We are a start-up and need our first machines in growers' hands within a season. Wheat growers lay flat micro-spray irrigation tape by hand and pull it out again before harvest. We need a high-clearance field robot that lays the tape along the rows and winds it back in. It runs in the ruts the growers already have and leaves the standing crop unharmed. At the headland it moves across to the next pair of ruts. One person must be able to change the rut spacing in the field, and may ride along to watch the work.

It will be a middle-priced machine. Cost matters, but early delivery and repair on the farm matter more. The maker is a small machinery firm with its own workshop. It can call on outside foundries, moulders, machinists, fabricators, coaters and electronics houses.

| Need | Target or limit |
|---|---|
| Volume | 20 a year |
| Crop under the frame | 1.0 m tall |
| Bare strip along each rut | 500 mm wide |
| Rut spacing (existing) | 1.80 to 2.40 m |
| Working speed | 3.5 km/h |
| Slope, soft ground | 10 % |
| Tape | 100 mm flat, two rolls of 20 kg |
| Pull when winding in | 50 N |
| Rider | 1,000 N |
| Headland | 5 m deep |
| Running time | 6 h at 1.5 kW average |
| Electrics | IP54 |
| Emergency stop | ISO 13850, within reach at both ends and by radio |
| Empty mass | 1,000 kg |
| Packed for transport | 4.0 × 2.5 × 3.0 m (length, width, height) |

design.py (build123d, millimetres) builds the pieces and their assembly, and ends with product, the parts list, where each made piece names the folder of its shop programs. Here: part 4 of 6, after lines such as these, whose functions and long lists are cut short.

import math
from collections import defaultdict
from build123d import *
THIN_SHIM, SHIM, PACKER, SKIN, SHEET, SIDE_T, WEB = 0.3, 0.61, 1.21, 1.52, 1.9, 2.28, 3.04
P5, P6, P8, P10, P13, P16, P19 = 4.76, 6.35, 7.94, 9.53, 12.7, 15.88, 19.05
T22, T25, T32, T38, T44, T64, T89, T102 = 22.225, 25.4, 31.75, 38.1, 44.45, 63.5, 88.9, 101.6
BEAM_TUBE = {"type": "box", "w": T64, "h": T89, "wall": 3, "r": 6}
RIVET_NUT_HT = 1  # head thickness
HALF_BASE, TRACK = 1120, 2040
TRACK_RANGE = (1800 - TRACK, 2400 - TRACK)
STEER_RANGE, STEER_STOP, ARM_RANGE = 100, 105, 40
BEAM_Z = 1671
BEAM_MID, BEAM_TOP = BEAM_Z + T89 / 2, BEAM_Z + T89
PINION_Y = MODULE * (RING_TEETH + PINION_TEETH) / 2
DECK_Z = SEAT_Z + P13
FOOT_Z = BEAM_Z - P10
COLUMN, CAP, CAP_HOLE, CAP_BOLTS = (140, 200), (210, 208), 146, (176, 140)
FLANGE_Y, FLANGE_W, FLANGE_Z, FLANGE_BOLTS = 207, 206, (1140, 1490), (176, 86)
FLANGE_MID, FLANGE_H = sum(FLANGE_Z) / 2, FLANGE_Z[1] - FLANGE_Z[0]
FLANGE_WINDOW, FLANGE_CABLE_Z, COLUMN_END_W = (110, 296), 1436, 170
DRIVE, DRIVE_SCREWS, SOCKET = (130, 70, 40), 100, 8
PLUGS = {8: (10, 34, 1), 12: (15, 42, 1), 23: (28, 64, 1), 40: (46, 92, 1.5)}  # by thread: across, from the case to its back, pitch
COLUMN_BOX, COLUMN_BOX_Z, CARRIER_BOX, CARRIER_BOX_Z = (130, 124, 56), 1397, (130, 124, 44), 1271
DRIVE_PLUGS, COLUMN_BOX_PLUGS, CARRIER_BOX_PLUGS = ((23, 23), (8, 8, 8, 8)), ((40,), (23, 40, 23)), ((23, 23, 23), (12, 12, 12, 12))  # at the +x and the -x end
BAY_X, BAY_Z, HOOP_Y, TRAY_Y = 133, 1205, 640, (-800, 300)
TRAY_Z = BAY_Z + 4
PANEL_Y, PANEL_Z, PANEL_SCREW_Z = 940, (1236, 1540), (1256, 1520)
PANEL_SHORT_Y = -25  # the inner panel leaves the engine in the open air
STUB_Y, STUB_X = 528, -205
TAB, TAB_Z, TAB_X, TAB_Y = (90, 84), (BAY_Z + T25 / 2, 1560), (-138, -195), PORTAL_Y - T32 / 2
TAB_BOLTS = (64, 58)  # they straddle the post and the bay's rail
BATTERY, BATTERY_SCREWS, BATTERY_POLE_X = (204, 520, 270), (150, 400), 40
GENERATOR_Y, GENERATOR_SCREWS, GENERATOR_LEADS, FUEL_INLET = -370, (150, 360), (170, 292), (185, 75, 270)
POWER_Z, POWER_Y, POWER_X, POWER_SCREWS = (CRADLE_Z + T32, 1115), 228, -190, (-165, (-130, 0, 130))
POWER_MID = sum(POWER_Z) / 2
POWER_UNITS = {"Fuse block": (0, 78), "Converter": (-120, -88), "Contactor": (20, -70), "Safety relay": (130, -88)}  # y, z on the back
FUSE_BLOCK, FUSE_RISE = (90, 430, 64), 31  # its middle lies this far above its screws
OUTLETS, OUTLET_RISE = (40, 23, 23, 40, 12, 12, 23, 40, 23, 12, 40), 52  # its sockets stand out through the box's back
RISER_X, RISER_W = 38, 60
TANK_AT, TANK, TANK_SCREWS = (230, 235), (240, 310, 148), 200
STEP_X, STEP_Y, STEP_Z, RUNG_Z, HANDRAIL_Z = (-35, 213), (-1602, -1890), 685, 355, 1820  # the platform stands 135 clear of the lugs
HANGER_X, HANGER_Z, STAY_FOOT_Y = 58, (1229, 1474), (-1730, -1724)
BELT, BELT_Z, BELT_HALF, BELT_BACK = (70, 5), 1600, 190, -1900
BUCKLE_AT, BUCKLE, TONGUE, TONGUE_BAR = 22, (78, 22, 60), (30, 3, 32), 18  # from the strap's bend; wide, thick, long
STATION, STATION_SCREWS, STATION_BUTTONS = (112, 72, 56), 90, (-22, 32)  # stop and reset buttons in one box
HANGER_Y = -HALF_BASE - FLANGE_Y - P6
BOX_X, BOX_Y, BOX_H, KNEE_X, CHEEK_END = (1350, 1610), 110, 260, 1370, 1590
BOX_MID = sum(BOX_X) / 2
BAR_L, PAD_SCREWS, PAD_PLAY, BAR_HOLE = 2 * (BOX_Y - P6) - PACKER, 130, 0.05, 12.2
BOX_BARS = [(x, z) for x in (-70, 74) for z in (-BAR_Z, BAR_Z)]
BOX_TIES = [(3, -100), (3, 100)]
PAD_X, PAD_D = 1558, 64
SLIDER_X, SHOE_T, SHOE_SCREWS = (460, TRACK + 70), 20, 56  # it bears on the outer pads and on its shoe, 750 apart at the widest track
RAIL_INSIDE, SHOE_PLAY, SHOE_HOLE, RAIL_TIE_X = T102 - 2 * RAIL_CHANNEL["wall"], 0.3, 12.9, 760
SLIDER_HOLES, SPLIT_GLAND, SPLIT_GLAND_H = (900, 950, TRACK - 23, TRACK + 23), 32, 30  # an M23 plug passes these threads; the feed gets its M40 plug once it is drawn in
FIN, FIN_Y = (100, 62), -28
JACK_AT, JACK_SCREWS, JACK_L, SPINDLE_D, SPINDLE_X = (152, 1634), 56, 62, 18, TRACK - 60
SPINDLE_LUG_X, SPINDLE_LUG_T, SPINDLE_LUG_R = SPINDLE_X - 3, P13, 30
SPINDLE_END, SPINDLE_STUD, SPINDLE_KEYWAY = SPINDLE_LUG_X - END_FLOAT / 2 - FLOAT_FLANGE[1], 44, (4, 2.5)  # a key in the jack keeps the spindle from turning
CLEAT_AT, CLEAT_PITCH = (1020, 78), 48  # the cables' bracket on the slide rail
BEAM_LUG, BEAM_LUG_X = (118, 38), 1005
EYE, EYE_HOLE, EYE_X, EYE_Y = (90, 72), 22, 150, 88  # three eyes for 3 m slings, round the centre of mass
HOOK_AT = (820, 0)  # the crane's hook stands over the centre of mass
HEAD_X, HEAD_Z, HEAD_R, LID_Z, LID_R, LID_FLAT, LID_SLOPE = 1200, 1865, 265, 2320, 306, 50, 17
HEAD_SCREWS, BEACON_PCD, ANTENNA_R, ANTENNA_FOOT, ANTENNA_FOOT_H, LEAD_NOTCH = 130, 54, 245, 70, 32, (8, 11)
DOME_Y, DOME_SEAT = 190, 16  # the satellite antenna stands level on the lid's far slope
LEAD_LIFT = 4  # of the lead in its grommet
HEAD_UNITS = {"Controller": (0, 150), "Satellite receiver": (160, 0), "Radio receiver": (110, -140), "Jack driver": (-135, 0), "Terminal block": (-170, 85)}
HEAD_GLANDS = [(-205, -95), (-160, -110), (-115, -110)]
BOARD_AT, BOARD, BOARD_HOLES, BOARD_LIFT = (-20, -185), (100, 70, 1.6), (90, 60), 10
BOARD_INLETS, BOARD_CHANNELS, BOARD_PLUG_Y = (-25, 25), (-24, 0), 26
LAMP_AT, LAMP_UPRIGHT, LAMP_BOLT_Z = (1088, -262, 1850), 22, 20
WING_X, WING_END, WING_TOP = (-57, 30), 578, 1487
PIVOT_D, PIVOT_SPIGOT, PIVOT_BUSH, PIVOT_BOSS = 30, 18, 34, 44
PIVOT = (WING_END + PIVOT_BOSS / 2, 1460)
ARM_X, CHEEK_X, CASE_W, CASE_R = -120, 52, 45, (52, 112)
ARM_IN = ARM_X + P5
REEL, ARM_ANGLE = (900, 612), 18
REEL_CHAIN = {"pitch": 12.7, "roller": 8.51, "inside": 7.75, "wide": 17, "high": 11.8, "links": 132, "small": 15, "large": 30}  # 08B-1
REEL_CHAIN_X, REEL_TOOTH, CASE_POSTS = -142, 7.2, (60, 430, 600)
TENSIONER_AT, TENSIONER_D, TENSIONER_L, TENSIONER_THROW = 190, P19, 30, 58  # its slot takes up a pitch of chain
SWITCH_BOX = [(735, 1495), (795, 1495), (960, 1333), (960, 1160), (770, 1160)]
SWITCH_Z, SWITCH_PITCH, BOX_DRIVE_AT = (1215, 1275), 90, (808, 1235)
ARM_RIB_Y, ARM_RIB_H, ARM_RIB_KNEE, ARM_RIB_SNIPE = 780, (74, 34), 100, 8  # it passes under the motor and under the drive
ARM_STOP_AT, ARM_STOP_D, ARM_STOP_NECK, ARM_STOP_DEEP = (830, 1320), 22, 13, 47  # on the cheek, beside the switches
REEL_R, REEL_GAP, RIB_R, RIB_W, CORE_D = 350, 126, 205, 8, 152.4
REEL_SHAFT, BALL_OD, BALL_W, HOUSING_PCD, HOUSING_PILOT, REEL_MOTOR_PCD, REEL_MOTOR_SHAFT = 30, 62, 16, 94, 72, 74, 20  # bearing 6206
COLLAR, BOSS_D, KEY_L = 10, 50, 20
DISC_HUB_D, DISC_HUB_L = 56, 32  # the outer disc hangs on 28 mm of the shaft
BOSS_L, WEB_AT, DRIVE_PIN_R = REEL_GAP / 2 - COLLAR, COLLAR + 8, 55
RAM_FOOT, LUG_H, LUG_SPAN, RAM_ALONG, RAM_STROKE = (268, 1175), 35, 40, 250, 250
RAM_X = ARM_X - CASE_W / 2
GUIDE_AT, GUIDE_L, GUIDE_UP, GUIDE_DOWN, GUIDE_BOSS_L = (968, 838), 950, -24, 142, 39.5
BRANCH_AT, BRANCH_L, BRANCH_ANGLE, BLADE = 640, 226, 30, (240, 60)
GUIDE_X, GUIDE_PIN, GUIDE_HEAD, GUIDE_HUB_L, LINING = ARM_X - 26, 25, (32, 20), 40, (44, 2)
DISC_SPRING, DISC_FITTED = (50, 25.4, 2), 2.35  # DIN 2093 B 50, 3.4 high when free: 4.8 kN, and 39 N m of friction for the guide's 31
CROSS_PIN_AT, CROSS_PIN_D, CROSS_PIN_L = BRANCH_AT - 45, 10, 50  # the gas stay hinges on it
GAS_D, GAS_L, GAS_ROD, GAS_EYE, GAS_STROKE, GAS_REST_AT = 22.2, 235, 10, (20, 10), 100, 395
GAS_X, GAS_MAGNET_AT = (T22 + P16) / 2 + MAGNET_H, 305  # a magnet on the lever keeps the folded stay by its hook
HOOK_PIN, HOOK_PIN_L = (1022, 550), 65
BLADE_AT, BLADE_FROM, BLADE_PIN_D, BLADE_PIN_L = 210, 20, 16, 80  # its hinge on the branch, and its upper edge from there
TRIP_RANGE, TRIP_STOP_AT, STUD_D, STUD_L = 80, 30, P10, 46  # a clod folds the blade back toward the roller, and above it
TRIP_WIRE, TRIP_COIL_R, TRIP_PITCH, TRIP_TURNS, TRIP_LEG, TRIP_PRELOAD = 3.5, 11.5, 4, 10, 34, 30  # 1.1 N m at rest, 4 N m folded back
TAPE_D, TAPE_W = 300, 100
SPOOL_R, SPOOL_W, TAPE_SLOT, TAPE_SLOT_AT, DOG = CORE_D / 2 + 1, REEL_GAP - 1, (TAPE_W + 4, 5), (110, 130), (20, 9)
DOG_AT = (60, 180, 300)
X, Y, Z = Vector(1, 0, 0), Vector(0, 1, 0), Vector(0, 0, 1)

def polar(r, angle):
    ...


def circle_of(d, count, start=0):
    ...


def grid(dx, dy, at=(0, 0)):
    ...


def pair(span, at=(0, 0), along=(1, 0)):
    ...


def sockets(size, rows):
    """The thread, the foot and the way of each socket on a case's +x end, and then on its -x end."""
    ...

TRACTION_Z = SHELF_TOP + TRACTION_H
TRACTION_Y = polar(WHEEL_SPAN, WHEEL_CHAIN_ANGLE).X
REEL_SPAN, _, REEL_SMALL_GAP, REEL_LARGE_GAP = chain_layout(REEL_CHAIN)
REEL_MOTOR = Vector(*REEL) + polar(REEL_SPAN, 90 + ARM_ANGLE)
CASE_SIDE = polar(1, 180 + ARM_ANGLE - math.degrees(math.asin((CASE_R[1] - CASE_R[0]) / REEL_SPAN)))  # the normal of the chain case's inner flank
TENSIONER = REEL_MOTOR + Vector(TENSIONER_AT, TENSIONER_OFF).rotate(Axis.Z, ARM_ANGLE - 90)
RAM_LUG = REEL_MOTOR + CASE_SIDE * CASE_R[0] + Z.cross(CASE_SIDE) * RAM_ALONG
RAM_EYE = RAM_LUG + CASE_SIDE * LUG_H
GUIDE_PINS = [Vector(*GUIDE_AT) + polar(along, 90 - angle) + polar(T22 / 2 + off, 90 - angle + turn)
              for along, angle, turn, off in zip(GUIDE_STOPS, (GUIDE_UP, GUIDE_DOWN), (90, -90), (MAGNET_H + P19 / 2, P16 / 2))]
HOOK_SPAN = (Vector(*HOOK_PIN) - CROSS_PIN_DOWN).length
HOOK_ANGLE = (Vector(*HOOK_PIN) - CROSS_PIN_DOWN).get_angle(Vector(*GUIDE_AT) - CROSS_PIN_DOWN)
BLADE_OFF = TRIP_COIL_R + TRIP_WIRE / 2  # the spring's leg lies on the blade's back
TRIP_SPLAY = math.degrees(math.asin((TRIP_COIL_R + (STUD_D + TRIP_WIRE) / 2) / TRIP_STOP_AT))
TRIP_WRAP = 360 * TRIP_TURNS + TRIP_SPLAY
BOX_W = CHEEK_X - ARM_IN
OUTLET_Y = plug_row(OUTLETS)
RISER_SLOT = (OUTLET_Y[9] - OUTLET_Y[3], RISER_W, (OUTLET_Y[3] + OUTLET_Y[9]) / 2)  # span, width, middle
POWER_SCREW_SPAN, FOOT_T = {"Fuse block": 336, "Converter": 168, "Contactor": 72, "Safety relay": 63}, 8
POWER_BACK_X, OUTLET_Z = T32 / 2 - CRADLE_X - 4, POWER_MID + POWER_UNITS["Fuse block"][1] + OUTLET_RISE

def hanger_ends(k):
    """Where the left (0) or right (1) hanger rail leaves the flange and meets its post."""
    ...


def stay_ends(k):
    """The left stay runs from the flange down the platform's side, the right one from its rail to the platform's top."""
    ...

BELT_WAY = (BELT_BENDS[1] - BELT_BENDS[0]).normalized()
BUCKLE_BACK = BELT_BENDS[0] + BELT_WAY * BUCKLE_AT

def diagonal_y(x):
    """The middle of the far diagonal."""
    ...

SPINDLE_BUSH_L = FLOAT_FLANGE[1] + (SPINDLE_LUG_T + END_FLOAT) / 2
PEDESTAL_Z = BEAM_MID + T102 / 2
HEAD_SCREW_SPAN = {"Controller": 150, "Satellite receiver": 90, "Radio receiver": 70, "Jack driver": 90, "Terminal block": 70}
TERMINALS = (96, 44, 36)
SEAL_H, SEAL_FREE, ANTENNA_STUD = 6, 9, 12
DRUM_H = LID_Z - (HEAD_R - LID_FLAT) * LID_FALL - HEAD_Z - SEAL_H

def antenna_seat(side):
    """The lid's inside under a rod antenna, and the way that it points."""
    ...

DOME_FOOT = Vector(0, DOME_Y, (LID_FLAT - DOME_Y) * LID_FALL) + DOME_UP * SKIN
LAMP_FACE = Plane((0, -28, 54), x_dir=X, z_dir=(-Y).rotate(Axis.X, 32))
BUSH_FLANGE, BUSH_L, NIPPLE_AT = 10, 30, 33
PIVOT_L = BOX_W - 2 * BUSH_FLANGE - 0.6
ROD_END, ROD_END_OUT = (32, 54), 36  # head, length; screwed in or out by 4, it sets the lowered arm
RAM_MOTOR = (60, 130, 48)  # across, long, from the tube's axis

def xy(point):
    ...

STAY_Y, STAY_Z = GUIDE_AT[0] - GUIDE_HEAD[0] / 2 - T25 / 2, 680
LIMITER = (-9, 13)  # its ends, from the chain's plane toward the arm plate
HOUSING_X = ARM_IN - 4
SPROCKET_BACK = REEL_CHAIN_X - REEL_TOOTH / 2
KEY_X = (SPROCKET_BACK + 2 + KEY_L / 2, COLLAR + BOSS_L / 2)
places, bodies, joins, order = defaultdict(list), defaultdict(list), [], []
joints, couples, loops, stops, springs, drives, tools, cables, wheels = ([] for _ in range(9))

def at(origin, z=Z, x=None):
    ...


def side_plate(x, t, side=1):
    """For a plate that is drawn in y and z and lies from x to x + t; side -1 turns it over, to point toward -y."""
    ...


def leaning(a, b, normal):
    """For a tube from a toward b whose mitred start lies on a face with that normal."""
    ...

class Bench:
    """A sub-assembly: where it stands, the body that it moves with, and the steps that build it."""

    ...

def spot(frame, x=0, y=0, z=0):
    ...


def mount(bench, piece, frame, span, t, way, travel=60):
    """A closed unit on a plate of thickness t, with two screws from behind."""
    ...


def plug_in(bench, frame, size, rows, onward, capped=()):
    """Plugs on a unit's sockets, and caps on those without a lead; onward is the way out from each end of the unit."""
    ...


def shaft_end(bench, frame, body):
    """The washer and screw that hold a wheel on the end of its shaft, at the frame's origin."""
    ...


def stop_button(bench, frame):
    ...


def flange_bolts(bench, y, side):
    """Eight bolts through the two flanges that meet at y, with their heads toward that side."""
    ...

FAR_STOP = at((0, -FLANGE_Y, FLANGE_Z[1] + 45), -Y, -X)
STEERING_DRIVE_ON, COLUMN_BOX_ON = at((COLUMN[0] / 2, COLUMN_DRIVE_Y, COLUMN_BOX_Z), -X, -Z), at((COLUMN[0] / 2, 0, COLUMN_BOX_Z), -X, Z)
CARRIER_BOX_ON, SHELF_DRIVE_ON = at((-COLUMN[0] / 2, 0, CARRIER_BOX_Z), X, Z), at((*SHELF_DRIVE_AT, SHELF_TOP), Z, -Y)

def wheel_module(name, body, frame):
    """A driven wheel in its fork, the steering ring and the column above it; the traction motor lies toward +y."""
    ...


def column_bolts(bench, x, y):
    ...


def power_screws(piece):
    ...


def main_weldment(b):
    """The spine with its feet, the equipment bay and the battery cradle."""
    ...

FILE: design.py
def beam_weldment(b, spine):
    """The fixed half of the cross beam: an A-frame, the slide rails and the guide box."""
    ends = (-1, 1)
    rails = [b.put("Slide rail", at((T89 / 2, s * T102 / 2, BEAM_MID), X, Z * s), X, weld=spine) for s in ends]
    b.put("Cable bracket", at((CLEAT_AT[0], T102 / 2, BEAM_MID), X, Y), Y, weld=rails[1])
    inner = b.put("Guide end", at((BOX_X[0], 0, BEAM_MID), X, Y), X, weld=rails)
    cheeks = [b.put("Guide cheek", at((BOX_MID, y, BEAM_MID), -Y, X), Y * s, weld=inner) for s, y in zip(ends, (P6 - BOX_Y, BOX_Y))]
    outer = b.put("Guide end", at((BOX_X[1] - P10, 0, BEAM_MID), X, Y), X, weld=cheeks)
    b.put("Jack plate", at((BOX_X[1], *JACK_AT), X, Y), X, weld=outer)
    for s, cheek, rail in zip(ends, cheeks, rails):
        root, knee = Vector(T89 / 2, s * STUB_Y, BEAM_MID), Vector(KNEE_X, s * (BOX_Y + T64 / 2), BEAM_MID)
        diagonal = b.put("Beam diagonal", leaning(root, knee, X) * Rot(0, 0, 180), Y * s, weld=spine)
        b.put("Rail tie", at((RAIL_TIE_X, s * T102 / 2, BEAM_MID), Y * s, -X), weld=[rail, diagonal])
        eye = Vector(EYE_X, s * diagonal_y(EYE_X))
        toward = (Vector(*HOOK_AT) - eye).normalized()
        b.put("Lifting eye", at(eye + Z * BEAM_TOP - toward.cross(Z) * P10 / 2, toward.cross(Z), toward), weld=diagonal)
        tube = b.put("Cheek tube", at(knee, X, Y * s), Z, 120, weld=[diagonal, cheek])
        b.put("Beam end cap", at((CHEEK_END, knee.Y, BEAM_MID), X, Y), Z, 120, weld=tube)
        for x in (BOX_MID - 34, BOX_MID + 36):
            b.put("Cheek gusset", at((x, s * BOX_Y, BEAM_TOP), X * s, Y * s), weld=[tube, cheek])
            if s < 0:  # on the far side the jack's spindle passes under the tube
                b.put("Cheek gusset", at((x - P6, -BOX_Y, BEAM_Z), X, -Y), -Z, weld=[tube, cheek])
        if s < 0:
            b.put("Lamp lug", at((LAMP_AT[0], LAMP_AT[1] + LAMP_UPRIGHT + P6, BEAM_TOP), -Y, X), weld=diagonal)
            way = (knee - root).normalized()
            b.put("Beam lug", at(root + way * (BEAM_LUG_X - root.X) / way.X + Z * T89 / 2, way.cross(Z), way), weld=diagonal)
    b.put("Tank shelf", Pos(0, 0, BEAM_Z - WEB), -Z, 20, weld=[spine, diagonal])
    pedestal = b.put("Pedestal", Pos(HEAD_X, 0, PEDESTAL_Z), weld=rails)
    b.put("Pedestal plate", Pos(HEAD_X, 0, HEAD_Z - P10), weld=pedestal)
    return outer


def step_weldment():
    """The rider's platform with its rung, posts, handrail and hanger."""
    b = Bench("step", "frame")
    flange = b.put("Mounting flange", at((0, HANGER_Y + P6, FLANGE_MID), -Y, X))
    z, inside, posts, sides = STEP_Z - T25 / 2, STEP_X[0] + T25 / 2, [], []
    for k, piece in enumerate(("Left hanger rail", "Right hanger rail")):
        root, end = hanger_ends(k)
        rails = [b.put(piece, leaning(root + Z * height, end + Z * height, -Y), -Y, weld=flange) for height in HANGER_Z]
        posts.append(b.put("Step post", at((STEP_X[k], STEP_Y[0], STEP_Z - T25), Z, X * (2 * k - 1)), -Y, weld=rails))
        sides.append(b.put("Step side", at((STEP_X[k], STEP_Y[0] - T25 / 2, z), -Y, X), -Y, weld=posts[k]))
    rail = b.put("Step mitred bar", at((STEP_X[0], STEP_Y[0], HANDRAIL_Z), X, Z), weld=posts)
    b.put("Stop plate", STEP_STOP, Z, weld=rail)
    for k in range(4):
        b.put("Step slat", at((inside, STEP_Y[0] + k * (STEP_Y[1] - STEP_Y[0]) / 4, z), X, Z), -Z, weld=sides if k else posts)
    edge = b.put("Step mitred bar", at((STEP_X[0], STEP_Y[1], z), X, Z), -Y, weld=sides)
    drops = [b.put("Rung post", at((x, STEP_Y[1], RUNG_Z + T25 / 2), Z, X * k), -Y, weld=edge) for x, k in zip(STEP_X, (-1, 1))]
    b.put("Step mitred bar", at((STEP_X[0], STEP_Y[1], RUNG_Z + T25 / 2), X, -Z), -Z, weld=drops)
    b.put("Left step stay", leaning(*stay_ends(0), -Y), -X, weld=[flange, sides[0]])
    b.put("Right step stay", leaning(*stay_ends(1), -Z), -X, 40, weld=[rails[0], sides[1]])
    b.put("Flange grommet", at((0, HANGER_Y + P6, FLANGE_CABLE_Z), -Y), -Y, 12)
    stop_button(b, STEP_STOP)
    belt = Pos(sum(STEP_X) / 2, STEP_Y[0], BELT_Z)
    buckle = belt * at(BUCKLE_BACK + BELT_WAY.cross(Z) * BELT[1] / 2, BELT_WAY, Z)
    b.step([b.copy("Safety belt", belt), b.copy("Belt tongue", buckle * Pos(0, 0, BUCKLE[2])), b.copy("Belt buckle", buckle), b.copy("Buckle strap", belt)], -Y)
    for x, k in zip(STEP_X, (-1, 1)):
        eyelet = Vector(x + k * (T25 / 2 + BELT[1]), STEP_Y[0], BELT_Z)
        b.put("End washer", at(eyelet, X * k), X * k)
        b.screws("Bolt M8x50", [eyelet + X * k * WEB], X * k)
        for piece, depth in (("Washer M8", 0), ("Lock nut M8", 1.6)):
            b.screws(piece, [(x - k * (T25 / 2 + depth), STEP_Y[0], BELT_Z)], -X * k)
    return b


STEP_STOP = at((sum(STEP_X) / 2, STEP_Y[0] + 54, HANDRAIL_Z + T25 / 2), Z, -X)  # beyond the handrail, where the rider cannot lean on it


def equipment(b):
    """Power box, battery, generator and tank."""
    for piece, (_, z) in zip(("Feed gland", "Link gland"), pair(CLEAT_PITCH, (0, BEAM_MID), (0, 1))):
        b.put(piece, at((*CLEAT_AT, z), -X, Y), -X, 12)
    b.put("Edge trim", Pos(RISER_X, RISER_SLOT[2], TRAY_Z), Z, 10)
    for piece, (y, z) in POWER_UNITS.items():
        b.put(piece, at((POWER_BACK_X - WEB, y, POWER_MID + z), -X, Z), -X, 80)
        b.each("Locked cap screw M6x16", [at((POWER_BACK_X - WEB - FOOT_T, *p), -X) for p in power_screws(piece)], -X, 90)
    for k, (thread, y) in enumerate(zip(OUTLETS, OUTLET_Y)):
        b.put("Battery plug" if k in (1, 2) else f"Plug M{thread}", at((POWER_BACK_X + 1, y, OUTLET_Z), X), X, 280)
    b.put("Power box cover", at((POWER_X, 0, POWER_MID), X, Y), -X)
    for s in (-1, 1):
        b.screws("Locked button screw M6x10", [(POWER_SCREWS[0], s * (POWER_Y + SKIN), POWER_MID + z) for z in POWER_SCREWS[1]], Y * s)
    b.put("Generator", Pos(0, GENERATOR_Y, TRAY_Z + SHEET), [Z * 25, X * 380])
    b.screws("Locked bolt M8x16", [(*p, TRAY_Z) for p in grid(*GENERATOR_SCREWS, (0, GENERATOR_Y))], -Z)
    b.put("Battery", Pos(0, 0, POWER_Z[0] + WEB), X, 280)
    b.screws("Locked bolt M8x16", [(*p, POWER_Z[0]) for p in grid(*BATTERY_SCREWS)], -Z)
    b.step([b.copy("Fuel tank", Pos(*TANK_AT, BEAM_Z)), b.copy("Fuel cap", Pos(TANK_AT[0], TANK_AT[1] + 60, BEAM_Z + TANK[2]))], Z, 220)
    b.screws("Locked bolt M8x16", [(*p, BEAM_Z - WEB) for p in pair(TANK_SCREWS, TANK_AT, (0, 1))], -Z)


def bay_sides(b):
    """The bolts that are kept in the lower implement plates, and the side panels."""
    for middle, face in zip(TAB_X, (-TAB_Y, TAB_Y)):
        for piece, y, way, travel in (("Bolt M10x30", face, -Y, 70), ("Lock nut M10", face + P6, Y, 27)):
            b.each(piece, [at((x, y, z), way) for x, z in grid(*TAB_BOLTS, (middle, TAB_Z[0]))], [way * travel, -X * 120])
    for k, piece, start in ((-1, "Side panel", -PANEL_Y), (1, "Short side panel", PANEL_SHORT_Y)):
        b.put(piece, at((k * (BAY_X + RIVET_NUT_HT), 0, sum(PANEL_Z) / 2), X * k, Y * k), [Y * 10, X * k * 60])
        b.screws("Locked button screw M5x16", [(k * (BAY_X + RIVET_NUT_HT + SKIN), y, z) for y in (-HOOP_Y, 0, HOOP_Y) if y > start for z in PANEL_SCREW_Z], X * k)


def track_slide(main, mouth):
    """The slider, the pads that guide it, and the screw jack that sets the track."""
    b = Bench("slider", "carrier")
    slider = b.put("Slider", at((SLIDER_X[0], 0, BEAM_MID), X, Y))
    b.put("Slider tail", at((SLIDER_X[0], 0, BEAM_MID), -X, Y), -X, weld=slider)
    foot = b.put("Slider foot", Pos(TRACK, 0, FOOT_Z), -Z, weld=slider)
    for x, s in ((SPINDLE_X, -1), (TRACK + 54, -1), (TRACK + 54, 1)):
        b.put("Slider gusset", Pos(0, s * T89 / 2, BEAM_Z) * side_plate(x, P6, s), Y * s, weld=[slider, foot])
    lug = b.put("Spindle lug", Pos(0, 0, BEAM_Z) * side_plate(SPINDLE_LUG_X, SPINDLE_LUG_T), Y, weld=[slider, foot])
    b.put("Spindle rib", Pos(SPINDLE_LUG_X + SPINDLE_LUG_T, CAP[1] / 2, FOOT_Z), Y, 80, weld=[lug, foot])
    b.put("Lifting eye", at((TRACK + 2, EYE_Y + P10 / 2, BEAM_Z), -Y, X), weld=foot)
    stop = b.put("Slider stop", at((BOX_X[1] - TRACK_RANGE[0], FIN_Y + P10 / 2, BEAM_TOP), -Y, X), weld=slider)
    b.put("Tube plug", at((SLIDER_X[1], 0, BEAM_MID), X, Y), X, 25, press=slider)
    b.put("Slider shoe", at((SLIDER_X[0] - P6, 0, BEAM_MID), -X, Y), -X)
    for piece, depth in (("Shoe sleeve", 0), ("Washer M8", SHOE_T + 0.4), ("Locked cap screw M8x30", SHOE_T + 2)):
        b.screws(piece, [(SLIDER_X[0] - P6 - depth, y, z) for y, z in grid(SHOE_SCREWS, SHOE_SCREWS, (0, BEAM_MID))], -X)
    jack = main.step([main.copy("Track jack", at((BOX_X[1] + P10, *JACK_AT), X, Y)), main.copy("Track spindle", at((SPINDLE_END, *JACK_AT), X, Y), "carrier")], Y, 100)
    main.screws("Cap screw M8x70", [(BOX_X[1] + P10 + JACK_L, y, z) for y, z in grid(JACK_SCREWS, JACK_SCREWS, JACK_AT)], X)
    main.put("Spindle bush", at((SPINDLE_END, *JACK_AT), X), X, body="carrier")
    main.take(b, X, 1600)
    for s in (-1, 1):
        main.put("Side pad", at((PAD_X, s * (BOX_Y - P6 - SHIM), BEAM_MID), -Y * s), Z, 180)
        main.put("Side pad shim", at((PAD_X, s * (BOX_Y - P6), BEAM_MID), -Y * s), Z, 180)
        main.put("Pad sleeve", at((PAD_X, s * (BOX_Y + BEAM_TUBE["wall"]), BEAM_MID), Y * s), Y * s, 70)
        main.screws("Locked bolt M12x100", [(PAD_X, s * (BOX_Y + T64 + 1.5), BEAM_MID)], Y * s)
    for k, (x, z) in enumerate(BOX_BARS + BOX_TIES):
        start, way = Vector(BOX_MID + x, P6 - BOX_Y, BEAM_MID + z), Z * math.copysign(1, z)
        if k < len(BOX_BARS):
            unit, face = Bench(f"pad bar {k + 1}", "frame"), at(start + Y * BAR_L / 2 - way * T25 / 2, -way, Y)
            unit.put("Pad bar", at(start, Y, -way))
            shim, t = ("Wear pad shim", SHIM) if x > 0 else ("Thin pad shim", THIN_SHIM)
            unit.put(shim, face, -way)
            unit.put("Wear pad", at(spot(face, -PAD_SCREWS / 2 - 15, 0, t + P13 / 2), Y, -way), -way)
            for piece, height in (("Washer M6", t + P13), ("Locked cap screw M6x25", t + P13 + 1.6)):
                unit.screws(piece, [spot(face, y, 0, height) for y, _ in pair(PAD_SCREWS)], -way)
            main.take(unit, way, 110)
        else:
            main.put("Tie rod", at(start, Y), way)
        main.put("Box shim", at(start + Y * BAR_L, Y, -way), way, 110)
        for s in (-1, 1):
            main.screws("Locked bolt M12x20", [(BOX_MID + x, s * BOX_Y, BEAM_MID + z)], Y * s)
    nut = (SPINDLE_END + 2 * SPINDLE_BUSH_L, *JACK_AT)
    main.put("Spindle bush", at(nut, -X), X, body="carrier")
    main.screws("Lock nut M12", [nut], X, "carrier")
    main.put("Guide lid", Pos(BOX_MID, 0, BEAM_MID + BOX_H / 2))
    main.screws("Locked bolt M5x12", [(*p, BEAM_MID + BOX_H / 2 + SHEET) for p in pair(BOX_X[1] - BOX_X[0] - P10, (BOX_MID, 0))], Z)
    main.joint("track", "frame", "carrier", (BOX_MID, 0, BEAM_MID), X, "slide", range=list(TRACK_RANGE))
    stops.extend([{"joint": "track", "at": TRACK_RANGE[0], "between": [stop, mouth]}, {"joint": "track", "at": TRACK_RANGE[1], "between": jack[::-1]}])
    drives.append({"joint": "track", "by": jack, "rated": 3000, "peak": 5000, "speed": 10, "brake": True})  # it has no brake but locks itself


def head(main):
    b, top = Bench("head", "frame", Pos(HEAD_X, 0, 0)), HEAD_Z + WEB
    floor = b.put("Head floor", Pos(0, 0, HEAD_Z))
    mast = b.put("Head mast", Pos(0, 0, top), weld=floor)
    b.put("Mast cap", Pos(0, 0, LID_Z - P6), weld=mast)
    b.put("Head drum", Pos(0, 0, HEAD_Z), weld=floor)
    b.each("Lead grommet", [Pos(k * (HEAD_R - SKIN / 2), 0, HEAD_Z + DRUM_H - LEAD_NOTCH[1]) for k in (-1, 1)], Z, 15)
    for piece, p in zip(("Gland", "Gland", "Reducing gland"), HEAD_GLANDS):
        b.put(piece, at((*p, HEAD_Z), -Z), -Z, 15)
    b.screws("Gland nut", [(*p, top) for p in HEAD_GLANDS], Z)
    for piece, place in HEAD_UNITS.items():
        mount(b, piece, Pos(*place, top), HEAD_SCREW_SPAN[piece], WEB, Z, 460)
    corners = grid(*BOARD_HOLES, BOARD_AT)
    b.each("Board standoff", [Pos(*p, top) for p in corners])
    b.screws("Locked cap screw M3x6", [(*p, HEAD_Z) for p in corners], -Z)
    b.put("Output board", Pos(*BOARD_AT, top + BOARD_LIFT), Z, 460)
    b.screws("Locked cap screw M3x6", [(*p, top + BOARD_LIFT + BOARD[2]) for p in corners], Z)
    main.take(b, Z)
    main.screws("Locked cap screw M8x12", [(*p, top) for p in grid(HEAD_SCREWS, HEAD_SCREWS, (HEAD_X, 0))], Z)
    b = Bench("head lid", "frame", Pos(HEAD_X, 0, LID_Z))
    lid = b.put("Head lid", Location())
    b.put("Dome seat", at(DOME_FOOT, Z, Y), weld=lid)
    b.put("Lid seal", Location(), -Z, glue=lid)
    for piece in ("Antenna ring", "Satellite antenna"):
        b.put(piece, Pos(DOME_FOOT + Z * DOME_SEAT), Z, 20)
    for seat, up in map(antenna_seat, (-1, 1)):
        b.put("Antenna magnet", at(seat + up * SKIN, up), up, 20, magnet=lid)
        b.put("Antenna", at(seat + up * (SKIN + ANTENNA_FOOT_H), up), up, 20)
    main.take(b, Z, 110)
    main.put("Beacon ring", Pos(HEAD_X, 0, LID_Z + SKIN))
    main.put("Beacon base", Pos(HEAD_X, 0, LID_Z + SKIN))
    main.screws("Locked button screw M5x12", [p + Vector(HEAD_X, 0, LID_Z + SKIN + 4) for p in circle_of(BEACON_PCD, 3, 90)], Z)
    main.put("Beacon lens", Pos(HEAD_X, 0, LID_Z + SKIN + 40))
    lamp = Pos(LAMP_AT[0], LAMP_AT[1] - 40, LAMP_AT[2])
    main.put("Lamp bracket", at((*LAMP_AT[:2], BEAM_TOP), -X, -Y), -Y)
    for piece, s in (("Bolt M10x30", -1), ("Lock nut M10", 1)):
        main.screws(piece, [(LAMP_AT[0], LAMP_AT[1] + LAMP_UPRIGHT + s * P6, BEAM_TOP + LAMP_BOLT_Z)], Y * s)
    case = main.copy("Work lamp", lamp)
    main.step([case, main.copy("Work lamp lens", lamp * LAMP_FACE.location * Pos(0, 0, -3), glue=case)], Z, 25)
    main.screws("Locked bolt M8x20", [spot(lamp, z=-P6)], -Z)


def wing(name, s, frame):
    """One end of the carrier, with the bushes that its reel arm swings in."""
    b = Bench(name + " wing", "carrier", frame)
    flange = b.put("Mounting flange", at((0, s * FLANGE_Y, FLANGE_MID), Y * s, -X * s))
    heights, y, posts, rails = (FLANGE_Z[0] + T32 / 2, WING_TOP - T32 / 2), s * (WING_END - T32 / 2), [], []
    for x in WING_X:
        rails.append([b.put("Wing rail", at((x, s * (FLANGE_Y + P6), z), Y * s, X), Y * s, weld=flange) for z in heights])
        posts.append(b.put("Wing post", at((x, y, FLANGE_Z[0]), Z, X), Y * s, weld=rails[-1]))
    for z in heights:
        b.put("Wing tie", at((WING_X[0] + T32 / 2, y, z), X, Z), Y * s, weld=posts)
    pivot = Vector(ARM_IN + BUSH_FLANGE + 0.3, s * PIVOT[0], PIVOT[1])
    tube = b.put("Pivot boss", at(pivot, X, Z), Y * s, weld=posts)
    if s > 0:
        b.put("Wing cover", at((WING_X[0] - 10, (FLANGE_Y + P6 + WING_END - T32) / 2, sum(heights) / 2), X, Y), -X, weld=rails[0])
    shelf = b.put("Ram plate", at((0, s * RAM_FOOT[0], FLANGE_Z[0] - P10 * (s > 0)), Z * s, X), -Z, weld=[rails[0][0], rails[1][0]])
    for x in (RAM_X - LUG_SPAN / 2, RAM_X + LUG_SPAN / 2 - P6):
        b.put("Ram lug", at((x, s * RAM_FOOT[0], FLANGE_Z[0]), X, Y), weld=shelf)
    for k in (-1, 1):
        b.put("Pivot bush", at(pivot + X * PIVOT_L * (k > 0), -X * k), X * k, 35, press=tube)
    b.put("Grease nipple", Pos(pivot + X * NIPPLE_AT + Z * PIVOT_BOSS / 2))
    b.put("Flange grommet", at((0, s * FLANGE_Y, FLANGE_CABLE_Z), Y * s), -Y * s, 12)
    return b


def reel(name, frame, turn):
    """The inner disc and the core, welded into one."""
    b = Bench(name + " reel drum", name + " reel", frame)
    hub = b.put("Reel boss", turn * Pos(0, 0, COLLAR))
    web = b.put("Reel web", turn * Pos(0, 0, WEB_AT), X, weld=hub)
    b.put("Drive pin", turn * Pos(DRIVE_PIN_R, 0, WEB_AT + P5), X, weld=web)
    core = b.put("Reel core", turn * Pos(0, 0, -REEL_GAP / 2), -X, 110, weld=web)
    inner = b.put("Inner disc", turn * Pos(0, 0, -REEL_GAP / 2 - SHEET), -X, weld=core)
    b.put("Disc ribs", turn * Pos(0, 0, -REEL_GAP / 2 - SHEET - P5), -X, weld=inner)
    b.each("Spool dog", [turn * Rot(0, 0, angle) * at((CORE_D / 2, 0, (DOG[1] - REEL_GAP) / 2), X, Y) for angle in DOG_AT], X, 140, weld=core)
    lid = Bench(name + " reel lid", name + " reel", frame)
    outer = lid.put("Outer disc", turn * Pos(0, 0, REEL_GAP / 2))
    lid.put("Disc ribs", turn * Pos(0, 0, REEL_GAP / 2 + SHEET), X, weld=outer)
    lid.put("Disc hub", turn * Pos(0, 0, REEL_GAP / 2), X, weld=outer)
    return b, lid, core


def tape_guide(name, s, frame, angle):
    """A lever with a roller and a sprung blade: swung down and hooked by its gas stay it lays the tape, swung up it is stowed."""
    body, blade, stay, rod = (name + word for word in (" guide", " blade", " stay", " stay rod"))
    b, hooked = Bench(body, body, frame), HOOK_ANGLE * (angle == GUIDE_DOWN)
    aside = lambda turn: Vector(0, s * polar(1, 90 - angle - turn).X, polar(1, 90 - angle - turn).Y)
    along, out, pivot = aside(0), aside(90), Vector(GUIDE_X, s * GUIDE_AT[0], GUIDE_AT[1])
    pin, tip = pivot + along * CROSS_PIN_AT, pivot + along * GUIDE_L + X * T22 / 2
    root, way, face = pivot + along * BRANCH_AT + out * T22 / 2, aside(BRANCH_ANGLE), aside(BRANCH_ANGLE + 90)
    hinge = root + way * BLADE_AT
    hub = b.put("Guide hub", at((ARM_X - LINING[1], pivot.Y, pivot.Z), -X, along))
    lever = b.put("Guide lever", at(pivot + along * T44 / 2, along, X.cross(along)), along, weld=hub)
    b.put("Guide boss", at(tip, -X, along), along, weld=lever)
    branch = b.put("Guide branch", leaning(root, root + way, out), out, weld=lever)
    trip_stop = b.put("Trip stop", at(hinge - way * TRIP_STOP_AT - X * T22 / 2, X), X, weld=branch)
    rest = b.put("Guide stud", at(pivot + along * GAS_REST_AT - out * (T22 + STUD_D) / 2 + X * 8, -X), -out, weld=lever)
    keeper = b.put("Guide magnet", at(pivot + along * GAS_MAGNET_AT - X * T22 / 2, -X), -X, 10)

    flap, head = Bench(blade, blade, frame), BLADE_PIN_L - T22 / 2 - 0.1
    sheet = flap.put("Guide blade", at(hinge + way * (BLADE_FROM + BLADE[1] / 2) + face * BLADE_OFF + X * (BLADE[0] - T25) / 2, face, X))
    lugs = [flap.put("Blade lug", at(hinge + X * (x + P5 * (s > 0)), -X * s, way), -face, weld=sheet) for x in (T22 / 2 + 0.3, head - 0.3 - P5)]
    height = TRIP_PITCH * TRIP_WRAP / 360
    coil = at(hinge + X * (head + T22 / 2 - s * height) / 2, X * s, aside(BRANCH_ANGLE + 90 + TRIP_SPLAY))
    spring = flap.put("Trip spring", coil, -face, body=body)
    b.take(flap, X, 100)
    b.put("Blade pin", at(hinge + X * head, X), X, 110)
    for piece, depth in (("Washer M12", 0), ("Lock nut M12", 2.5)):
        b.screws(piece, [hinge + X * (head - BLADE_PIN_L - depth)], -X)

    strut, eye, back = Bench(stay, stay, frame), pin - X * GAS_X, aside(180 - hooked)
    b.put("Cross pin", at(pin + X * T22 / 2, X), X, 70)
    b.put("Stay spacer", at(eye + X * (GAS_EYE[1] / 2 + 0.1), X), -X)
    gas = strut.step([strut.copy("Gas stay", at(eye, back, X.cross(back))), strut.copy("Gas stay rod", at(eye, back, X.cross(back)), rod)], Z)
    hook = strut.put("Stay hook", at(eye + back * HOOK_SPAN - X * s * P16 / 2, X * s, back), back, 20, rod)
    b.take(strut, -X)
    b.put("Stay spacer", at(eye - X * (GAS_EYE[1] / 2 + 0.1), -X), -X)
    for piece, depth in (("Washer M8", 0), ("Lock nut M8", 1.6)):
        b.screws(piece, [pin + X * (T22 / 2 - CROSS_PIN_L - depth)], -X)

    b.put("Tie rod", at(tip, X), X)
    b.screws("Locked bolt M12x60", [tip - X * GUIDE_BOSS_L], -X)
    b.put("Roller", at(tip + X * 0.5, X), X, 210, body + " roller")
    b.put("Washer M12", at(tip + X * BAR_L, X), X)
    b.screws("Locked bolt M12x20", [tip + X * (BAR_L + 2.5)], X)

    b.joint(body + " roller", body, body + " roller", tip, X)
    b.joint(blade, body, blade, hinge, X * s, range=[0, TRIP_RANGE])
    b.joint(stay, body, stay, eye, X * s, range=[-hooked, HOOK_ANGLE - hooked], holds_by=[keeper, hook], after={body: GUIDE_DOWN - angle})
    b.joint(rod, stay, rod, eye, back, "slide", range=[0, GAS_STROKE], holds_by=gas, after={stay: -hooked})
    stops.extend([*({"joint": blade, "at": end, "between": [lugs[0], trip_stop]} for end in (0, TRIP_RANGE)),
                  {"joint": stay, "at": -hooked, "between": [gas[0], rest]}, *({"joint": rod, "at": end, "between": gas[::-1]} for end in (0, GAS_STROKE))])
    tips = (spot(coil, TRIP_COIL_R, -TRIP_LEG), spot(coil, *xy(polar(TRIP_COIL_R, TRIP_WRAP) + polar(TRIP_LEG, TRIP_WRAP + 90)), height))
    springs.append({"copy": spring, "from": [body, b.point(tips[0])], "to": [blade, b.point(tips[1])]})
    return b, hub, lever, hook, hooked

def reel_arm(main, name, s, guide_angle):
    """A wing of the carrier, and on it the tilting arm with its drive, reel, actuator and tape guide."""
    frame, arm, spool, shaft = Pos(TRACK, 0, 0), name + " arm", name + " reel", name + " reel motor"
    place = lambda x, p: Vector(x, s * tuple(p)[0], tuple(p)[1])
    main.take(wing(name, s, frame), Y * s)
    main.frame, main.body = frame, "carrier"
    flange_bolts(main, s * FLANGE_Y, s)

    b = Bench(arm, arm, frame)
    chain = at(place(REEL_CHAIN_X, REEL_MOTOR), X, place(0, polar(1, ARM_ANGLE - 90)))
    case = chain * Pos(0, 0, ARM_X - CASE_W - REEL_CHAIN_X)
    back = b.put("Arm plate", side_plate(ARM_X, P5, s))
    band = b.put("Case band", case, -X, weld=back)
    b.each("Case post", [at(spot(case, x, 0, CASE_W), -X) for x in CASE_POSTS], -X, weld=back)
    normal = place(0, CASE_SIDE)
    for x in (RAM_X - LUG_SPAN / 2, RAM_X + LUG_SPAN / 2 - P6):
        b.put("Ram lug", at(place(x, RAM_LUG), X, normal.cross(X)), normal, weld=band)
    b.put("Lug backing", at(place(ARM_X - CASE_W / 2 + 1, RAM_LUG) - normal * WEB, -normal, normal.cross(X)), -X, weld=[band, back])
    toward = place(0, polar(1, -GUIDE_UP))
    b.put("Guide rest", at(place(ARM_X, GUIDE_PINS[0]), -X, toward), -X, weld=back)
    pin = b.put("Guide stop", at(place(ARM_X, GUIDE_PINS[1]), -X), -X, weld=back)
    box = b.put("Switch box", side_plate(ARM_IN, BOX_W, s), X, weld=back)
    rib = b.put("Arm rib", at((ARM_IN, s * ARM_RIB_Y + WEB / 2, SWITCH_BOX[4][1] + SHEET), -Y, X), X, weld=[back, box])
    b.put("Arm cheek", side_plate(CHEEK_X, WEB, s), X, weld=[box, rib])
    post = b.put("Arm stay", at(place(ARM_IN + T25 / 2, (STAY_Y, STAY_Z)), Z, X), X, weld=[back, box])
    b.put("Guide pin", at(place(ARM_IN, GUIDE_AT), -X), X, weld=[back, post])
    hook_pin = b.put("Hook pin", at(place(ARM_IN, HOOK_PIN), -X), -X, weld=back)
    magnet = b.put("Guide magnet", at(place(GUIDE_X, GUIDE_PINS[0]) + toward * P19 / 2, toward), toward, 10)
    spots = [(ARM_IN + (BOX_W + k * SWITCH_PITCH) / 2, z) for z in SWITCH_Z for k in (-1, 1)]
    b.each("Toggle switch", [at(place(x, (SWITCH_BOX[2][0] - SHEET, z)), Y * s, Z) for x, z in spots], [-Y * s * 60, Z * 45, -Y * s * 300])
    b.screws("Panel nut", [place(x, (SWITCH_BOX[2][0], z)) for x, z in spots], Y * s)

    small, large = chain * Rot(0, 0, REEL_SMALL_GAP) * Rot(180, 0, 0), chain * Pos(REEL_SPAN, 0, -REEL_CHAIN_X) * Rot(0, 0, REEL_LARGE_GAP)
    gearbox = at(place(ARM_IN, REEL_MOTOR), X, Y * s)
    motor = b.step([b.copy("Reel gearbox", gearbox), b.copy("Reel motor", at(spot(gearbox, 64, 0, 40), Y * s, Z)),
                    b.copy("Reel motor shaft", small * Pos(0, 0, REEL_CHAIN_X - ARM_IN + 3), shaft)], [X * 45, -Y * s * 350])
    b.screws("Locked cap screw M6x16", [place(ARM_X, REEL_MOTOR + p) for p in circle_of(REEL_MOTOR_PCD, 4, 45)], -X)
    driver = b.put("Slip clutch", small, -X, 40, shaft)
    shaft_end(b, small * Pos(0, 0, -LIMITER[0]), shaft)
    drive = at(place(CHEEK_X, BOX_DRIVE_AT), -X, -Y * s)
    mount(b, "Servo drive", drive, DRIVE_SCREWS, WEB, -Y * s, 300)
    plug_in(b, drive, DRIVE, DRIVE_PLUGS, ([-Y * s * 200], [-X * 35, -Y * s * 420]))
    button = at(place(CHEEK_X + WEB, ARM_STOP_AT), X, Y)
    b.put("Arm stop button", button, X, 20)
    b.put("Arm stop nut", at(place(CHEEK_X, ARM_STOP_AT), -X), [-X * 15, -Y * s * 300])
    b.put("Arm stop contacts", button, [-X * 8, -Y * s * 300])

    unit = Bench(name + " reel bearings", spool, frame)
    unit.put("Bearing housing", at(place(0, REEL), X, Y), body=arm)
    for z, way in ((-BALL_W, X), (HOUSING_X, -X)):
        unit.step([unit.copy("Reel bearing outer ring", large * Pos(0, 0, z), arm), unit.copy("Reel bearing inner ring", large * Pos(0, 0, z))], way, 20)
        if z > HOUSING_X:
            unit.put("Reel shaft", large, X, 150)
            unit.put("Bearing spacer", large * Pos(0, 0, HOUSING_X + BALL_W), -X, 135)
    radial = spot(large, 1) - large.position
    unit.each("Reel key", [at(spot(large, REEL_SHAFT / 2 - 4, 0, x), radial, X) for x in KEY_X], radial)
    b.take(unit, X)
    b.screws("Locked bolt M8x16", [place(ARM_X, Vector(*REEL) + p) for p in circle_of(HOUSING_PCD, 4, 45)], -X)
    driven = b.put("Reel sprocket", large * Pos(0, 0, REEL_CHAIN_X), -X, 50, spool)
    shaft_end(b, at(place(SPROCKET_BACK, REEL), -X), spool)
    belt = b.put("Reel chain", chain, "threaded")
    b.screws("Washer M8", [place(ARM_X, TENSIONER)], -X)
    b.put("Tensioner sleeve", at(place(ARM_X - 1.6, TENSIONER), -X), -X)
    b.put("Chain tensioner", at(place(ARM_X - 1.9, TENSIONER), -X), -X)
    b.screws("Washer M8", [place(ARM_X - 1.6 - TENSIONER_L, TENSIONER)], -X)
    b.screws("Bolt M8x50", [place(ARM_X - 3.2 - TENSIONER_L, TENSIONER)], -X)
    b.screws("Washer M8", [place(ARM_IN, TENSIONER)], X)
    b.screws("Lock nut M8", [place(ARM_IN + 1.6, TENSIONER)], X)
    b.put("Case cover", case * Pos(0, 0, -SKIN), -X)
    b.screws("Locked button screw M6x10", [spot(case, x, 0, -SKIN) for x in CASE_POSTS], -X)

    lining = b.put("Friction washer", at(place(ARM_X, GUIDE_AT), -X), -X)
    guide, hub, lever, hook, hooked = tape_guide(name, s, frame, guide_angle)
    b.take(guide, [-X * 70, Y * s * 300])
    stack = ARM_X - LINING[1] - GUIDE_HUB_L
    b.put("Disc spring", at(place(stack, GUIDE_AT), -X), -X, 20)
    b.put("Disc spring", at(place(stack - 2 * DISC_FITTED, GUIDE_AT), X), -X, 20)
    shaft_end(b, at(place(stack - 2 * DISC_FITTED, GUIDE_AT), -X), arm)
    drum, lid, core = reel(name, frame, large)
    b.take(drum, X, 210)
    coil = Bench(name + " coil", spool, frame)
    sleeve = coil.put("Tape spool", large * Pos(0, 0, -SPOOL_W / 2))
    if s > 0:
        coil.put("Tape roll", large * Pos(0, 0, -TAPE_W / 2), "wound", linked=sleeve)
    b.take(coil, X, 210)
    b.take(lid, X, 90)
    b.put("Hand nut", large * Pos(0, 0, REEL_GAP / 2 + DISC_HUB_L), X, 45, spool)
    main.take(b, Y * s, 120)
    main.put("Pivot pin", at(place(ARM_IN, PIVOT), X), X, 185, arm)
    main.screws("Washer M12", [place(ARM_X, PIVOT)], -X, arm)
    main.screws("Locked bolt M12x25", [place(ARM_X - 2.5, PIVOT)], -X, arm)

    foot, eye = place(RAM_X, RAM_FOOT), place(RAM_X, RAM_EYE)
    ram, rod, way = name + " actuator", name + " actuator rod", (eye - foot).normalized()
    strut, end = Bench(ram, ram, frame), Bench(name + " rod end", rod, frame)
    unit = strut.step([strut.copy("Arm actuator", at(foot, way, -X * s)), strut.copy("Arm actuator rod", at(eye, way, X), rod)], Z)
    end.put("Rod end", at(eye, way, X))
    end.screws("Thin nut M12", [eye - way * (ROD_END_OUT - 6)], -way)
    strut.take(end, way, 30)
    main.take(strut, [(Z - Y * s * 0.25) * 80, -X * 150])
    for centre, body in ((foot, "carrier"), (eye, arm)):
        main.put("Shoulder screw", at(centre - X * LUG_SPAN / 2, -X), -X, body=body)
        main.screws("Lock nut M10", [centre + X * LUG_SPAN / 2], X, body)

    main.joint(arm, "carrier", arm, place(0, PIVOT), X * s, range=[0, ARM_RANGE])
    main.joint(ram, "carrier", ram, foot, X * s)
    main.joint(rod, ram, rod, eye, way, "slide", range=[0, RAM_STROKE])
    main.joint(spool, arm, spool, place(0, REEL), X)
    main.joint(shaft, arm, shaft, place(0, REEL_MOTOR), X)
    main.joint(guide.body, arm, guide.body, place(GUIDE_X, GUIDE_AT), -X * s, range=[GUIDE_UP - guide_angle, GUIDE_DOWN - guide_angle],
               holds_by=[lining, hub], after={name + " stay": -hooked})
    stops.append({"joint": name + " stay", "at": HOOK_ANGLE - hooked, "between": [hook, hook_pin]})
    stops.extend({"joint": guide.body, "at": end - guide_angle, "between": [lever, rest]} for end, rest in ((GUIDE_UP, magnet), (GUIDE_DOWN, pin)))
    loops.append({"between": [rod, arm], "at": main.point(eye), "axis": [1, 0, 0]})
    couples.append({"follows": shaft, "drive": spool, "ratio": REEL_CHAIN["large"] / REEL_CHAIN["small"], "between": [driver, driven], "belt": belt})
    # 2000 N, its current limit, on the shortest lever; the actuator has no brake but locks itself
    drives.append({"joint": arm, "by": unit, "rated": 590, "peak": 590, "speed": 5, "brake": True})
    drives.append({"joint": spool, "by": [motor[0], motor[2]], "rated": 20, "peak": 30, "speed": 900, "brake": True})
    tools.append({"on": core, "at": main.point(place(0, (REEL[0], REEL[1] + CORE_D / 2))), "payload_kg": 20})
    arm_cables(main, s, arm, ram)
    main.frame, main.body = Location(), "frame"


def build():
    # each weldment is painted after its last seam, before anything is screwed to it; the order has no such step
    main = Bench("robot", "frame")
    mouth = beam_weldment(main, main_weldment(main))
    equipment(main)
    for name, s in (("near", -1), ("far", 1)):
        main.take(wheel_module(name, "frame", at((0, s * HALF_BASE, 0), Z, -X * s)), Y * s, 900)
        column_bolts(main, 0, s * HALF_BASE)
    bay_sides(main)
    main.take(step_weldment(), -Y)
    flange_bolts(main, HANGER_Y + P6, -1)
    track_slide(main, mouth)
    main.take(wheel_module("outrigger", "carrier", Pos(TRACK, 0, 0)), X, 400)
    main.body = "carrier"
    column_bolts(main, TRACK, 0)
    for piece, x in zip(("Feed gland", "Link gland", "Link gland", "Feed gland"), SLIDER_HOLES):
        main.put(piece, at((x, 0, BEAM_Z), -Z, X), [-Z * 40, X * math.copysign(160, x - TRACK)] if x > BOX_X[1] else -Z, 12)
    reel_arm(main, "near", -1, GUIDE_UP)
    reel_arm(main, "far", 1, GUIDE_DOWN)
    head(main)
    harness(main)
    order.extend(main.steps)


# ================================================================ cables
# Ties hold the fixed runs to the frame every 300 mm; they are not drawn, nor the small plugs inside the head
# A cable is drawn from the back of its plug; motors, actuators, switches, battery and generator come with their leads
CHARGE, FEED, TRACTION_LEAD, LINK, TRUNK, BRANCH, MOTOR_LEAD, SIGNAL, THIN = 20, 16, 15, 13, 11, 10, 9, 6, 3
RUN_Z, CROSS_Z = 1190, 1600


def plug_backs(frame, size, rows):
    return [tuple(spot(frame, *(foot + way * PLUGS[thread][1]))) for thread, foot, way in sockets(size, rows)]


def level_run(plug_back, z):
    """From a plug that points up or down to the height at which its cable runs on."""
    return [plug_back, (*plug_back[:2], z)]


def module_cables(b, fork):
    """From the column's box to the steering drive and its motor, and through the ring's bore to the traction drive and its motor."""
    _, link, _, branch = plug_backs(COLUMN_BOX_ON, COLUMN_BOX, COLUMN_BOX_PLUGS)
    supply, lead = plug_backs(STEERING_DRIVE_ON, DRIVE, DRIVE_PLUGS)[:2]
    motor_z = DECK_Z + 211
    b.cable(BRANCH, *level_run(branch, 1214), (-4, 88, 1214), *level_run(supply, 1214)[::-1])
    b.cable(MOTOR_LEAD, *level_run(lead, 1238), (0, 96, 1238), (0, 20, 1238), (0, -55, motor_z), (0, 43 - PINION_Y, motor_z))
    lead, supply = plug_backs(SHELF_DRIVE_ON, DRIVE, DRIVE_PLUGS)[:2]
    x, _, z = supply
    b.cable(LINK, *level_run(link, 1200), (0, 0, 1125), (0, 0, 935, fork), (x, 70, 900, fork), (x, 170, z, fork), (*supply, fork))
    x, motor_y = lead[0], TRACTION_Y - 206
    b.cable(TRACTION_LEAD, *[(*c, fork) for c in (lead, (x, motor_y + 80, z), (x, motor_y, TRACTION_Z), (-53, motor_y, TRACTION_Z))])


def arm_cables(b, s, arm, ram):
    """From the carrier's box under the arm's pivot to the reel drive, its motor and its switches, to the stop button, and to the actuator."""
    backs = plug_backs(CARRIER_BOX_ON, CARRIER_BOX, CARRIER_BOX_PLUGS)
    branch, _, _, stop, actuator, _, _ = sorted(backs[:3], key=lambda p: -s * p[1]) + sorted(backs[3:], key=lambda p: -s * p[1])
    z, backs = FLANGE_CABLE_Z, plug_backs(at((CHEEK_X, *BOX_DRIVE_AT), -X, -Y), DRIVE, DRIVE_PLUGS)
    (lead, supply), inputs = (sorted(row, key=lambda p: p[2]) for row in (backs[:2], backs[2:]))
    on_arm = lambda *corners: [(c[0], s * c[1], c[2], arm) for c in corners]
    b.cable(BRANCH, *level_run(branch, z + 5), (0, s * 85, z + 5), (0, s * 240, z + 5), (-14, s * 480, z), (-14, s * 590, z - 10), *on_arm((10, 622, 1340), (supply[0], 630, supply[2]), supply))
    low, contacts = z - 9, (CHEEK_X + WEB - ARM_STOP_DEEP + 8, ARM_STOP_AT[0] - 19, ARM_STOP_AT[1])
    b.cable(SIGNAL, *level_run(stop, 1140), (-16, s * 62, 1140), (-16, s * 62, low - 5), (-5, s * 180, low), (-5, s * 240, low), (-26, s * 480, low), (-26, s * 580, low - 10),
            *on_arm((-14, 612, 1316), (contacts[0] - 24, 740, contacts[2]), (contacts[0], 785, contacts[2]), contacts))
    motor = (ARM_IN + 40, REEL_MOTOR.X + 150, REEL_MOTOR.Y + 43)
    b.cable(MOTOR_LEAD, *on_arm(lead, (lead[0], 648, lead[2]), (-26, 648, lead[2]), (-26, 730, 1280), (-30, 770, 1360), (*motor[:2], 1360), motor))
    back, run = SWITCH_BOX[2][0] - SHEET - 26, 920
    for start, (side, height) in zip(inputs, ((1, SWITCH_Z[0]), (-1, SWITCH_Z[0]), (-1, SWITCH_Z[1]), (1, SWITCH_Z[1]))):
        x = ARM_IN + (BOX_W + side * SWITCH_PITCH) / 2
        b.cable(THIN, *on_arm(start, (start[0], run - 3, start[2]), (x, run + 2 * (side > 0), height), (x, back, height)))
    along = (RAM_EYE - Vector(*RAM_FOOT)).normalized()
    entry, outside = (Vector(*RAM_FOOT) + along * depth + Z.cross(along) * RAM_MOTOR[2] for depth in (40, -20))
    b.cable(SIGNAL, *level_run(actuator, 1125), (RAM_X, actuator[1], 1125), (RAM_X, s * 205, 1150), (RAM_X, s * 215, 1230),
            (RAM_X, s * outside.X, outside.Y, ram), (RAM_X, s * entry.X, entry.Y, ram))


def power_cables(b):
    """Each cable has a socket of its own in the fuse block, and its plug lies outside the power box, over the battery."""
    level = POWER_MID + POWER_UNITS["Fuse block"][1]
    z, base = OUTLET_Z, TRAY_Z + SHEET
    out = [(POWER_BACK_X + PLUGS[thread][1], y, z) for thread, y in zip(OUTLETS, OUTLET_Y)]
    above, _, below, _ = plug_backs(COLUMN_BOX_ON, COLUMN_BOX, COLUMN_BOX_PLUGS)
    carrier = plug_backs(CARRIER_BOX_ON, CARRIER_BOX, CARRIER_BOX_PLUGS)[1]
    rise = lambda k, height: [out[k], (RISER_X, OUTLET_Y[k], z), (RISER_X, OUTLET_Y[k], height)]
    for k, colour in ((1, "red rubber"), (2, "black rubber")):
        y, pole = OUTLET_Y[k], POWER_Z[0] + WEB + BATTERY[2] - 6
        b.cable(12, out[k], (-32, y, z), (10, y, pole), (BATTERY_POLE_X - 11, y, pole), finish=colour)
    face, height = GENERATOR_Y + GENERATOR_LEADS[0], base + GENERATOR_LEADS[1]
    b.cable(CHARGE, *rise(3, height), (RISER_X, face, height), bend=4)
    b.cable(SIGNAL, *rise(4, height), (-30, -80, height), (-30, face, height))
    for k, s in ((0, -1), (10, 1)):
        column = lambda x, y, z: (-s * x, s * (HALF_BASE - y), z)
        b.cable(FEED, out[k], (RISER_X, OUTLET_Y[k], z), (0, s * 330, RUN_Z), column(0, 90, RUN_Z), column(*below[:2], RUN_Z), column(*below))
    near, far = spot(STEP_STOP, 0, -STATION[1] / 2, 30), spot(FAR_STOP, -STATION[0] / 2, 0, 30)
    b.cable(SIGNAL, *rise(5, 1630), (0, -860, 1630), (0, -1000, 1510), (0, -1240, FLANGE_CABLE_Z), (0, -1380, FLANGE_CABLE_Z),
            (STEP_X[0] + 20, STEP_Y[0] + 20, 1510), (STEP_X[0] + 20, STEP_Y[0] + 20, 1740), (near.X, near.Y + 35, 1790), (near.X, near.Y + 35, near.Z), tuple(near))
    y = HALF_BASE - far.Y
    b.cable(SIGNAL, *rise(9, far.Z), (0, 900, far.Z), (0, HALF_BASE + 130, far.Z), (-88, HALF_BASE + 170, far.Z), (-88, y, far.Z), (-far.X, y, far.Z))
    x, tops = POWER_BACK_X - 28, {}
    for piece, half, d, leads in (("Converter", 55 + SOCKET, SIGNAL, (-20, 20)), ("Contactor", 45, 12, (-16, 2)), ("Safety relay", 55 + SOCKET, SIGNAL, (0, 10))):
        y, middle = POWER_UNITS[piece]
        tops[piece] = (y, POWER_MID + middle + half)
        for k in leads:
            b.cable(d, (x, y + k, tops[piece][1]), (x, y + k, level + FUSE_RISE - FUSE_BLOCK[0] / 2))
    (y0, z0), (y1, z1) = tops["Safety relay"], tops["Contactor"]
    b.cable(4, (x, y0 - 11, z0), (x, y0 - 11, z0 + 50), (x, y1 + 18, z0 + 50), (x, y1 + 18, z1))  # the contactor's coil
    inlet = Vector(*FUEL_INLET) + Vector(0, GENERATOR_Y, base)
    b.cable(MOTOR_LEAD, (*TANK_AT, BEAM_Z), (*TANK_AT, 1560), (inlet.X, inlet.Y + 120, inlet.Z), tuple(inlet))  # fuel hose

    carried, glands = lambda *corners: [(*c, "carrier") for c in corners], BEAM_Z - SPLIT_GLAND_H
    (cleat, web), (low, high) = CLEAT_AT, (BEAM_MID + k * CLEAT_PITCH / 2 for k in (-1, 1))
    along = lambda k, y, height: [*rise(k, CROSS_Z), (250, OUTLET_Y[k], CROSS_Z), (120 + 50 * k, y, 1645), (470 + 20 * k, y, height)]
    b.cable(FEED, *along(7, web + 4, low), (cleat - 100, web, low), (1232, web, low), (1232, web - 16, 1500), (1060, 20, 1500), (1000, 0, 1560),
            *carried((SLIDER_HOLES[0], 0, glands - 80), (SLIDER_HOLES[0], 0, BEAM_MID + 25), (SLIDER_HOLES[3], 0, BEAM_MID + 25), (SLIDER_HOLES[3], 0, glands - 22),
                     (TRACK + above[0], 0, above[2] + 22), (TRACK + above[0], 0, above[2])))
    b.cable(LINK, *along(8, web + 28, high), (cleat - 100, web, high), (cleat + 50, web, high), (1210, web + 28, high), (1210, web + 28, 1560), (1030, web - 20, 1560),
            *carried((SLIDER_HOLES[1], 0, glands - 48), (SLIDER_HOLES[1], 0, BEAM_MID + 7), (SLIDER_HOLES[2], 0, BEAM_MID + 7), (SLIDER_HOLES[2], 0, 1560),
                     (TRACK + carrier[0], 0, 1470), (TRACK + carrier[0], 0, carrier[2])))
    return [*along(6, T102 / 2 + 8, 1740), (860, T102 / 2 + 8, 1740), (930, T102 / 2 + 8, 1782)]


def head_cables(b, trunk):
    """The trunk to the terminal block, and the leads from there, to the receivers, the jack, the lamp, the beacon and the antennas."""
    top = HEAD_Z + WEB
    glands = [(HEAD_X + x, y) for x, y in HEAD_GLANDS]
    plug = lambda piece, half, end, dy=0, out=0, z=None: (HEAD_X + HEAD_UNITS[piece][0] + end * (half + SOCKET + out), HEAD_UNITS[piece][1] + dy, z or top + 18)
    lead = lambda piece, half, end, dy, out, z: [plug(piece, half, end, dy), plug(piece, half, end, dy, out), plug(piece, half, end, dy, out, z)]
    board = lambda x, y, z: [(HEAD_X + BOARD_AT[0] + x, BOARD_AT[1] + y, height) for height in (top + BOARD_LIFT + BOARD[2], z)]
    pole = lambda x, z: [(HEAD_X + HEAD_UNITS["Terminal block"][0] + x, HEAD_UNITS["Terminal block"][1], height) for height in (top + TERMINALS[2], z)]
    b.cable(TRUNK, *trunk, (*glands[0], 1782), (*glands[0], 2000), *pole(-36, 2000)[::-1])
    b.cable(MOTOR_LEAD, *pole(-20, 1960), *lead("Jack driver", 58, -1, 0, 36, 1960)[::-1])
    b.cable(SIGNAL, *pole(4, 1945), *lead("Controller", 95, -1, 15, 22, 1945)[::-1])
    b.cable(4, *pole(20, 2035), *lead("Radio receiver", 50, -1, -10, 22, 2035)[::-1])  # the radio stop's two contacts
    b.cable(SIGNAL, *lead("Controller", 95, 1, 0, 40, 1940), *lead("Satellite receiver", 60, -1, 15, 25, 1940)[::-1])
    b.cable(SIGNAL, *lead("Controller", 95, 1, -20, 22, 1965), *lead("Radio receiver", 50, -1, 12, 22, 1965)[::-1])
    b.cable(SIGNAL, *lead("Controller", 95, 1, 20, 25, 1990), *board(BOARD_INLETS[1], BOARD_PLUG_Y, 1990)[::-1])
    b.cable(SIGNAL, *lead("Controller", 95, -1, -10, 22, 2005), *board(BOARD_INLETS[0], BOARD_PLUG_Y, 2005)[::-1])
    motor = (BOX_X[1] + P10 + 2, JACK_AT[0] + 12, 1800)
    b.cable(TRUNK, *lead("Jack driver", 58, 1, -14, 36, 1965), (*glands[1], 1965), (*glands[1], motor[2]), (glands[1][0] + 20, *motor[1:]), motor, bend=3.2)
    foot = (LAMP_AT[0] - 20, LAMP_AT[1] - 40, LAMP_AT[2] + 16)
    b.cable(SIGNAL, *board(BOARD_CHANNELS[0], -BOARD_PLUG_Y, 1930), (*glands[2], 1930), (*glands[2], 1805), (foot[0] - 30, foot[1], 1805), (foot[0] - 30, *foot[1:]), foot)
    b.cable(4, *board(BOARD_CHANNELS[1], -BOARD_PLUG_Y, top + 90), (HEAD_X, -60, top + 90), (HEAD_X, 0, top + 90), (HEAD_X, 0, LID_Z + SKIN + 32))
    stud = DOME_FOOT + Vector(HEAD_X, 0, LID_Z + DOME_SEAT - ANTENNA_STUD)
    b.cable(THIN, *lead("Satellite receiver", 60, 1, 16, 12, 2060), (HEAD_X + 40, 100, 2120), tuple(stud - Z * 60), tuple(stud))  # with slack to lift the lid
    notch = HEAD_Z + DRUM_H - LEAD_NOTCH[1] + LEAD_LIFT
    for k, start in ((1, lead("Satellite receiver", 60, 1, -16, 12, 2060)), (-1, lead("Radio receiver", 50, 1, 0, 12, 2060))):
        seat, up = antenna_seat(k)
        side = Y.cross(up) * k
        foot = seat + Vector(HEAD_X, 0, LID_Z) + up * (SKIN + 4) + side * ANTENNA_FOOT / 2
        outside = [(HEAD_X + k * r, 0, z) for r, z in ((HEAD_R - 40, notch), (HEAD_R + 22, notch), (HEAD_R + 22, 2200), (LID_R + 14, 2200))]
        b.cable(THIN, *start, *[(HEAD_X, -120, 2150)] * (k < 0), *outside, tuple(foot + side * 42), tuple(foot))  # the loop under the rim drips


def harness(b):
    head_cables(b, power_cables(b))


# ================================================================ the product
STEEL, TEAL, STAINLESS, FLAKE = "mild steel S235", "#2fb0ae paint", "stainless steel", "black zinc flake"
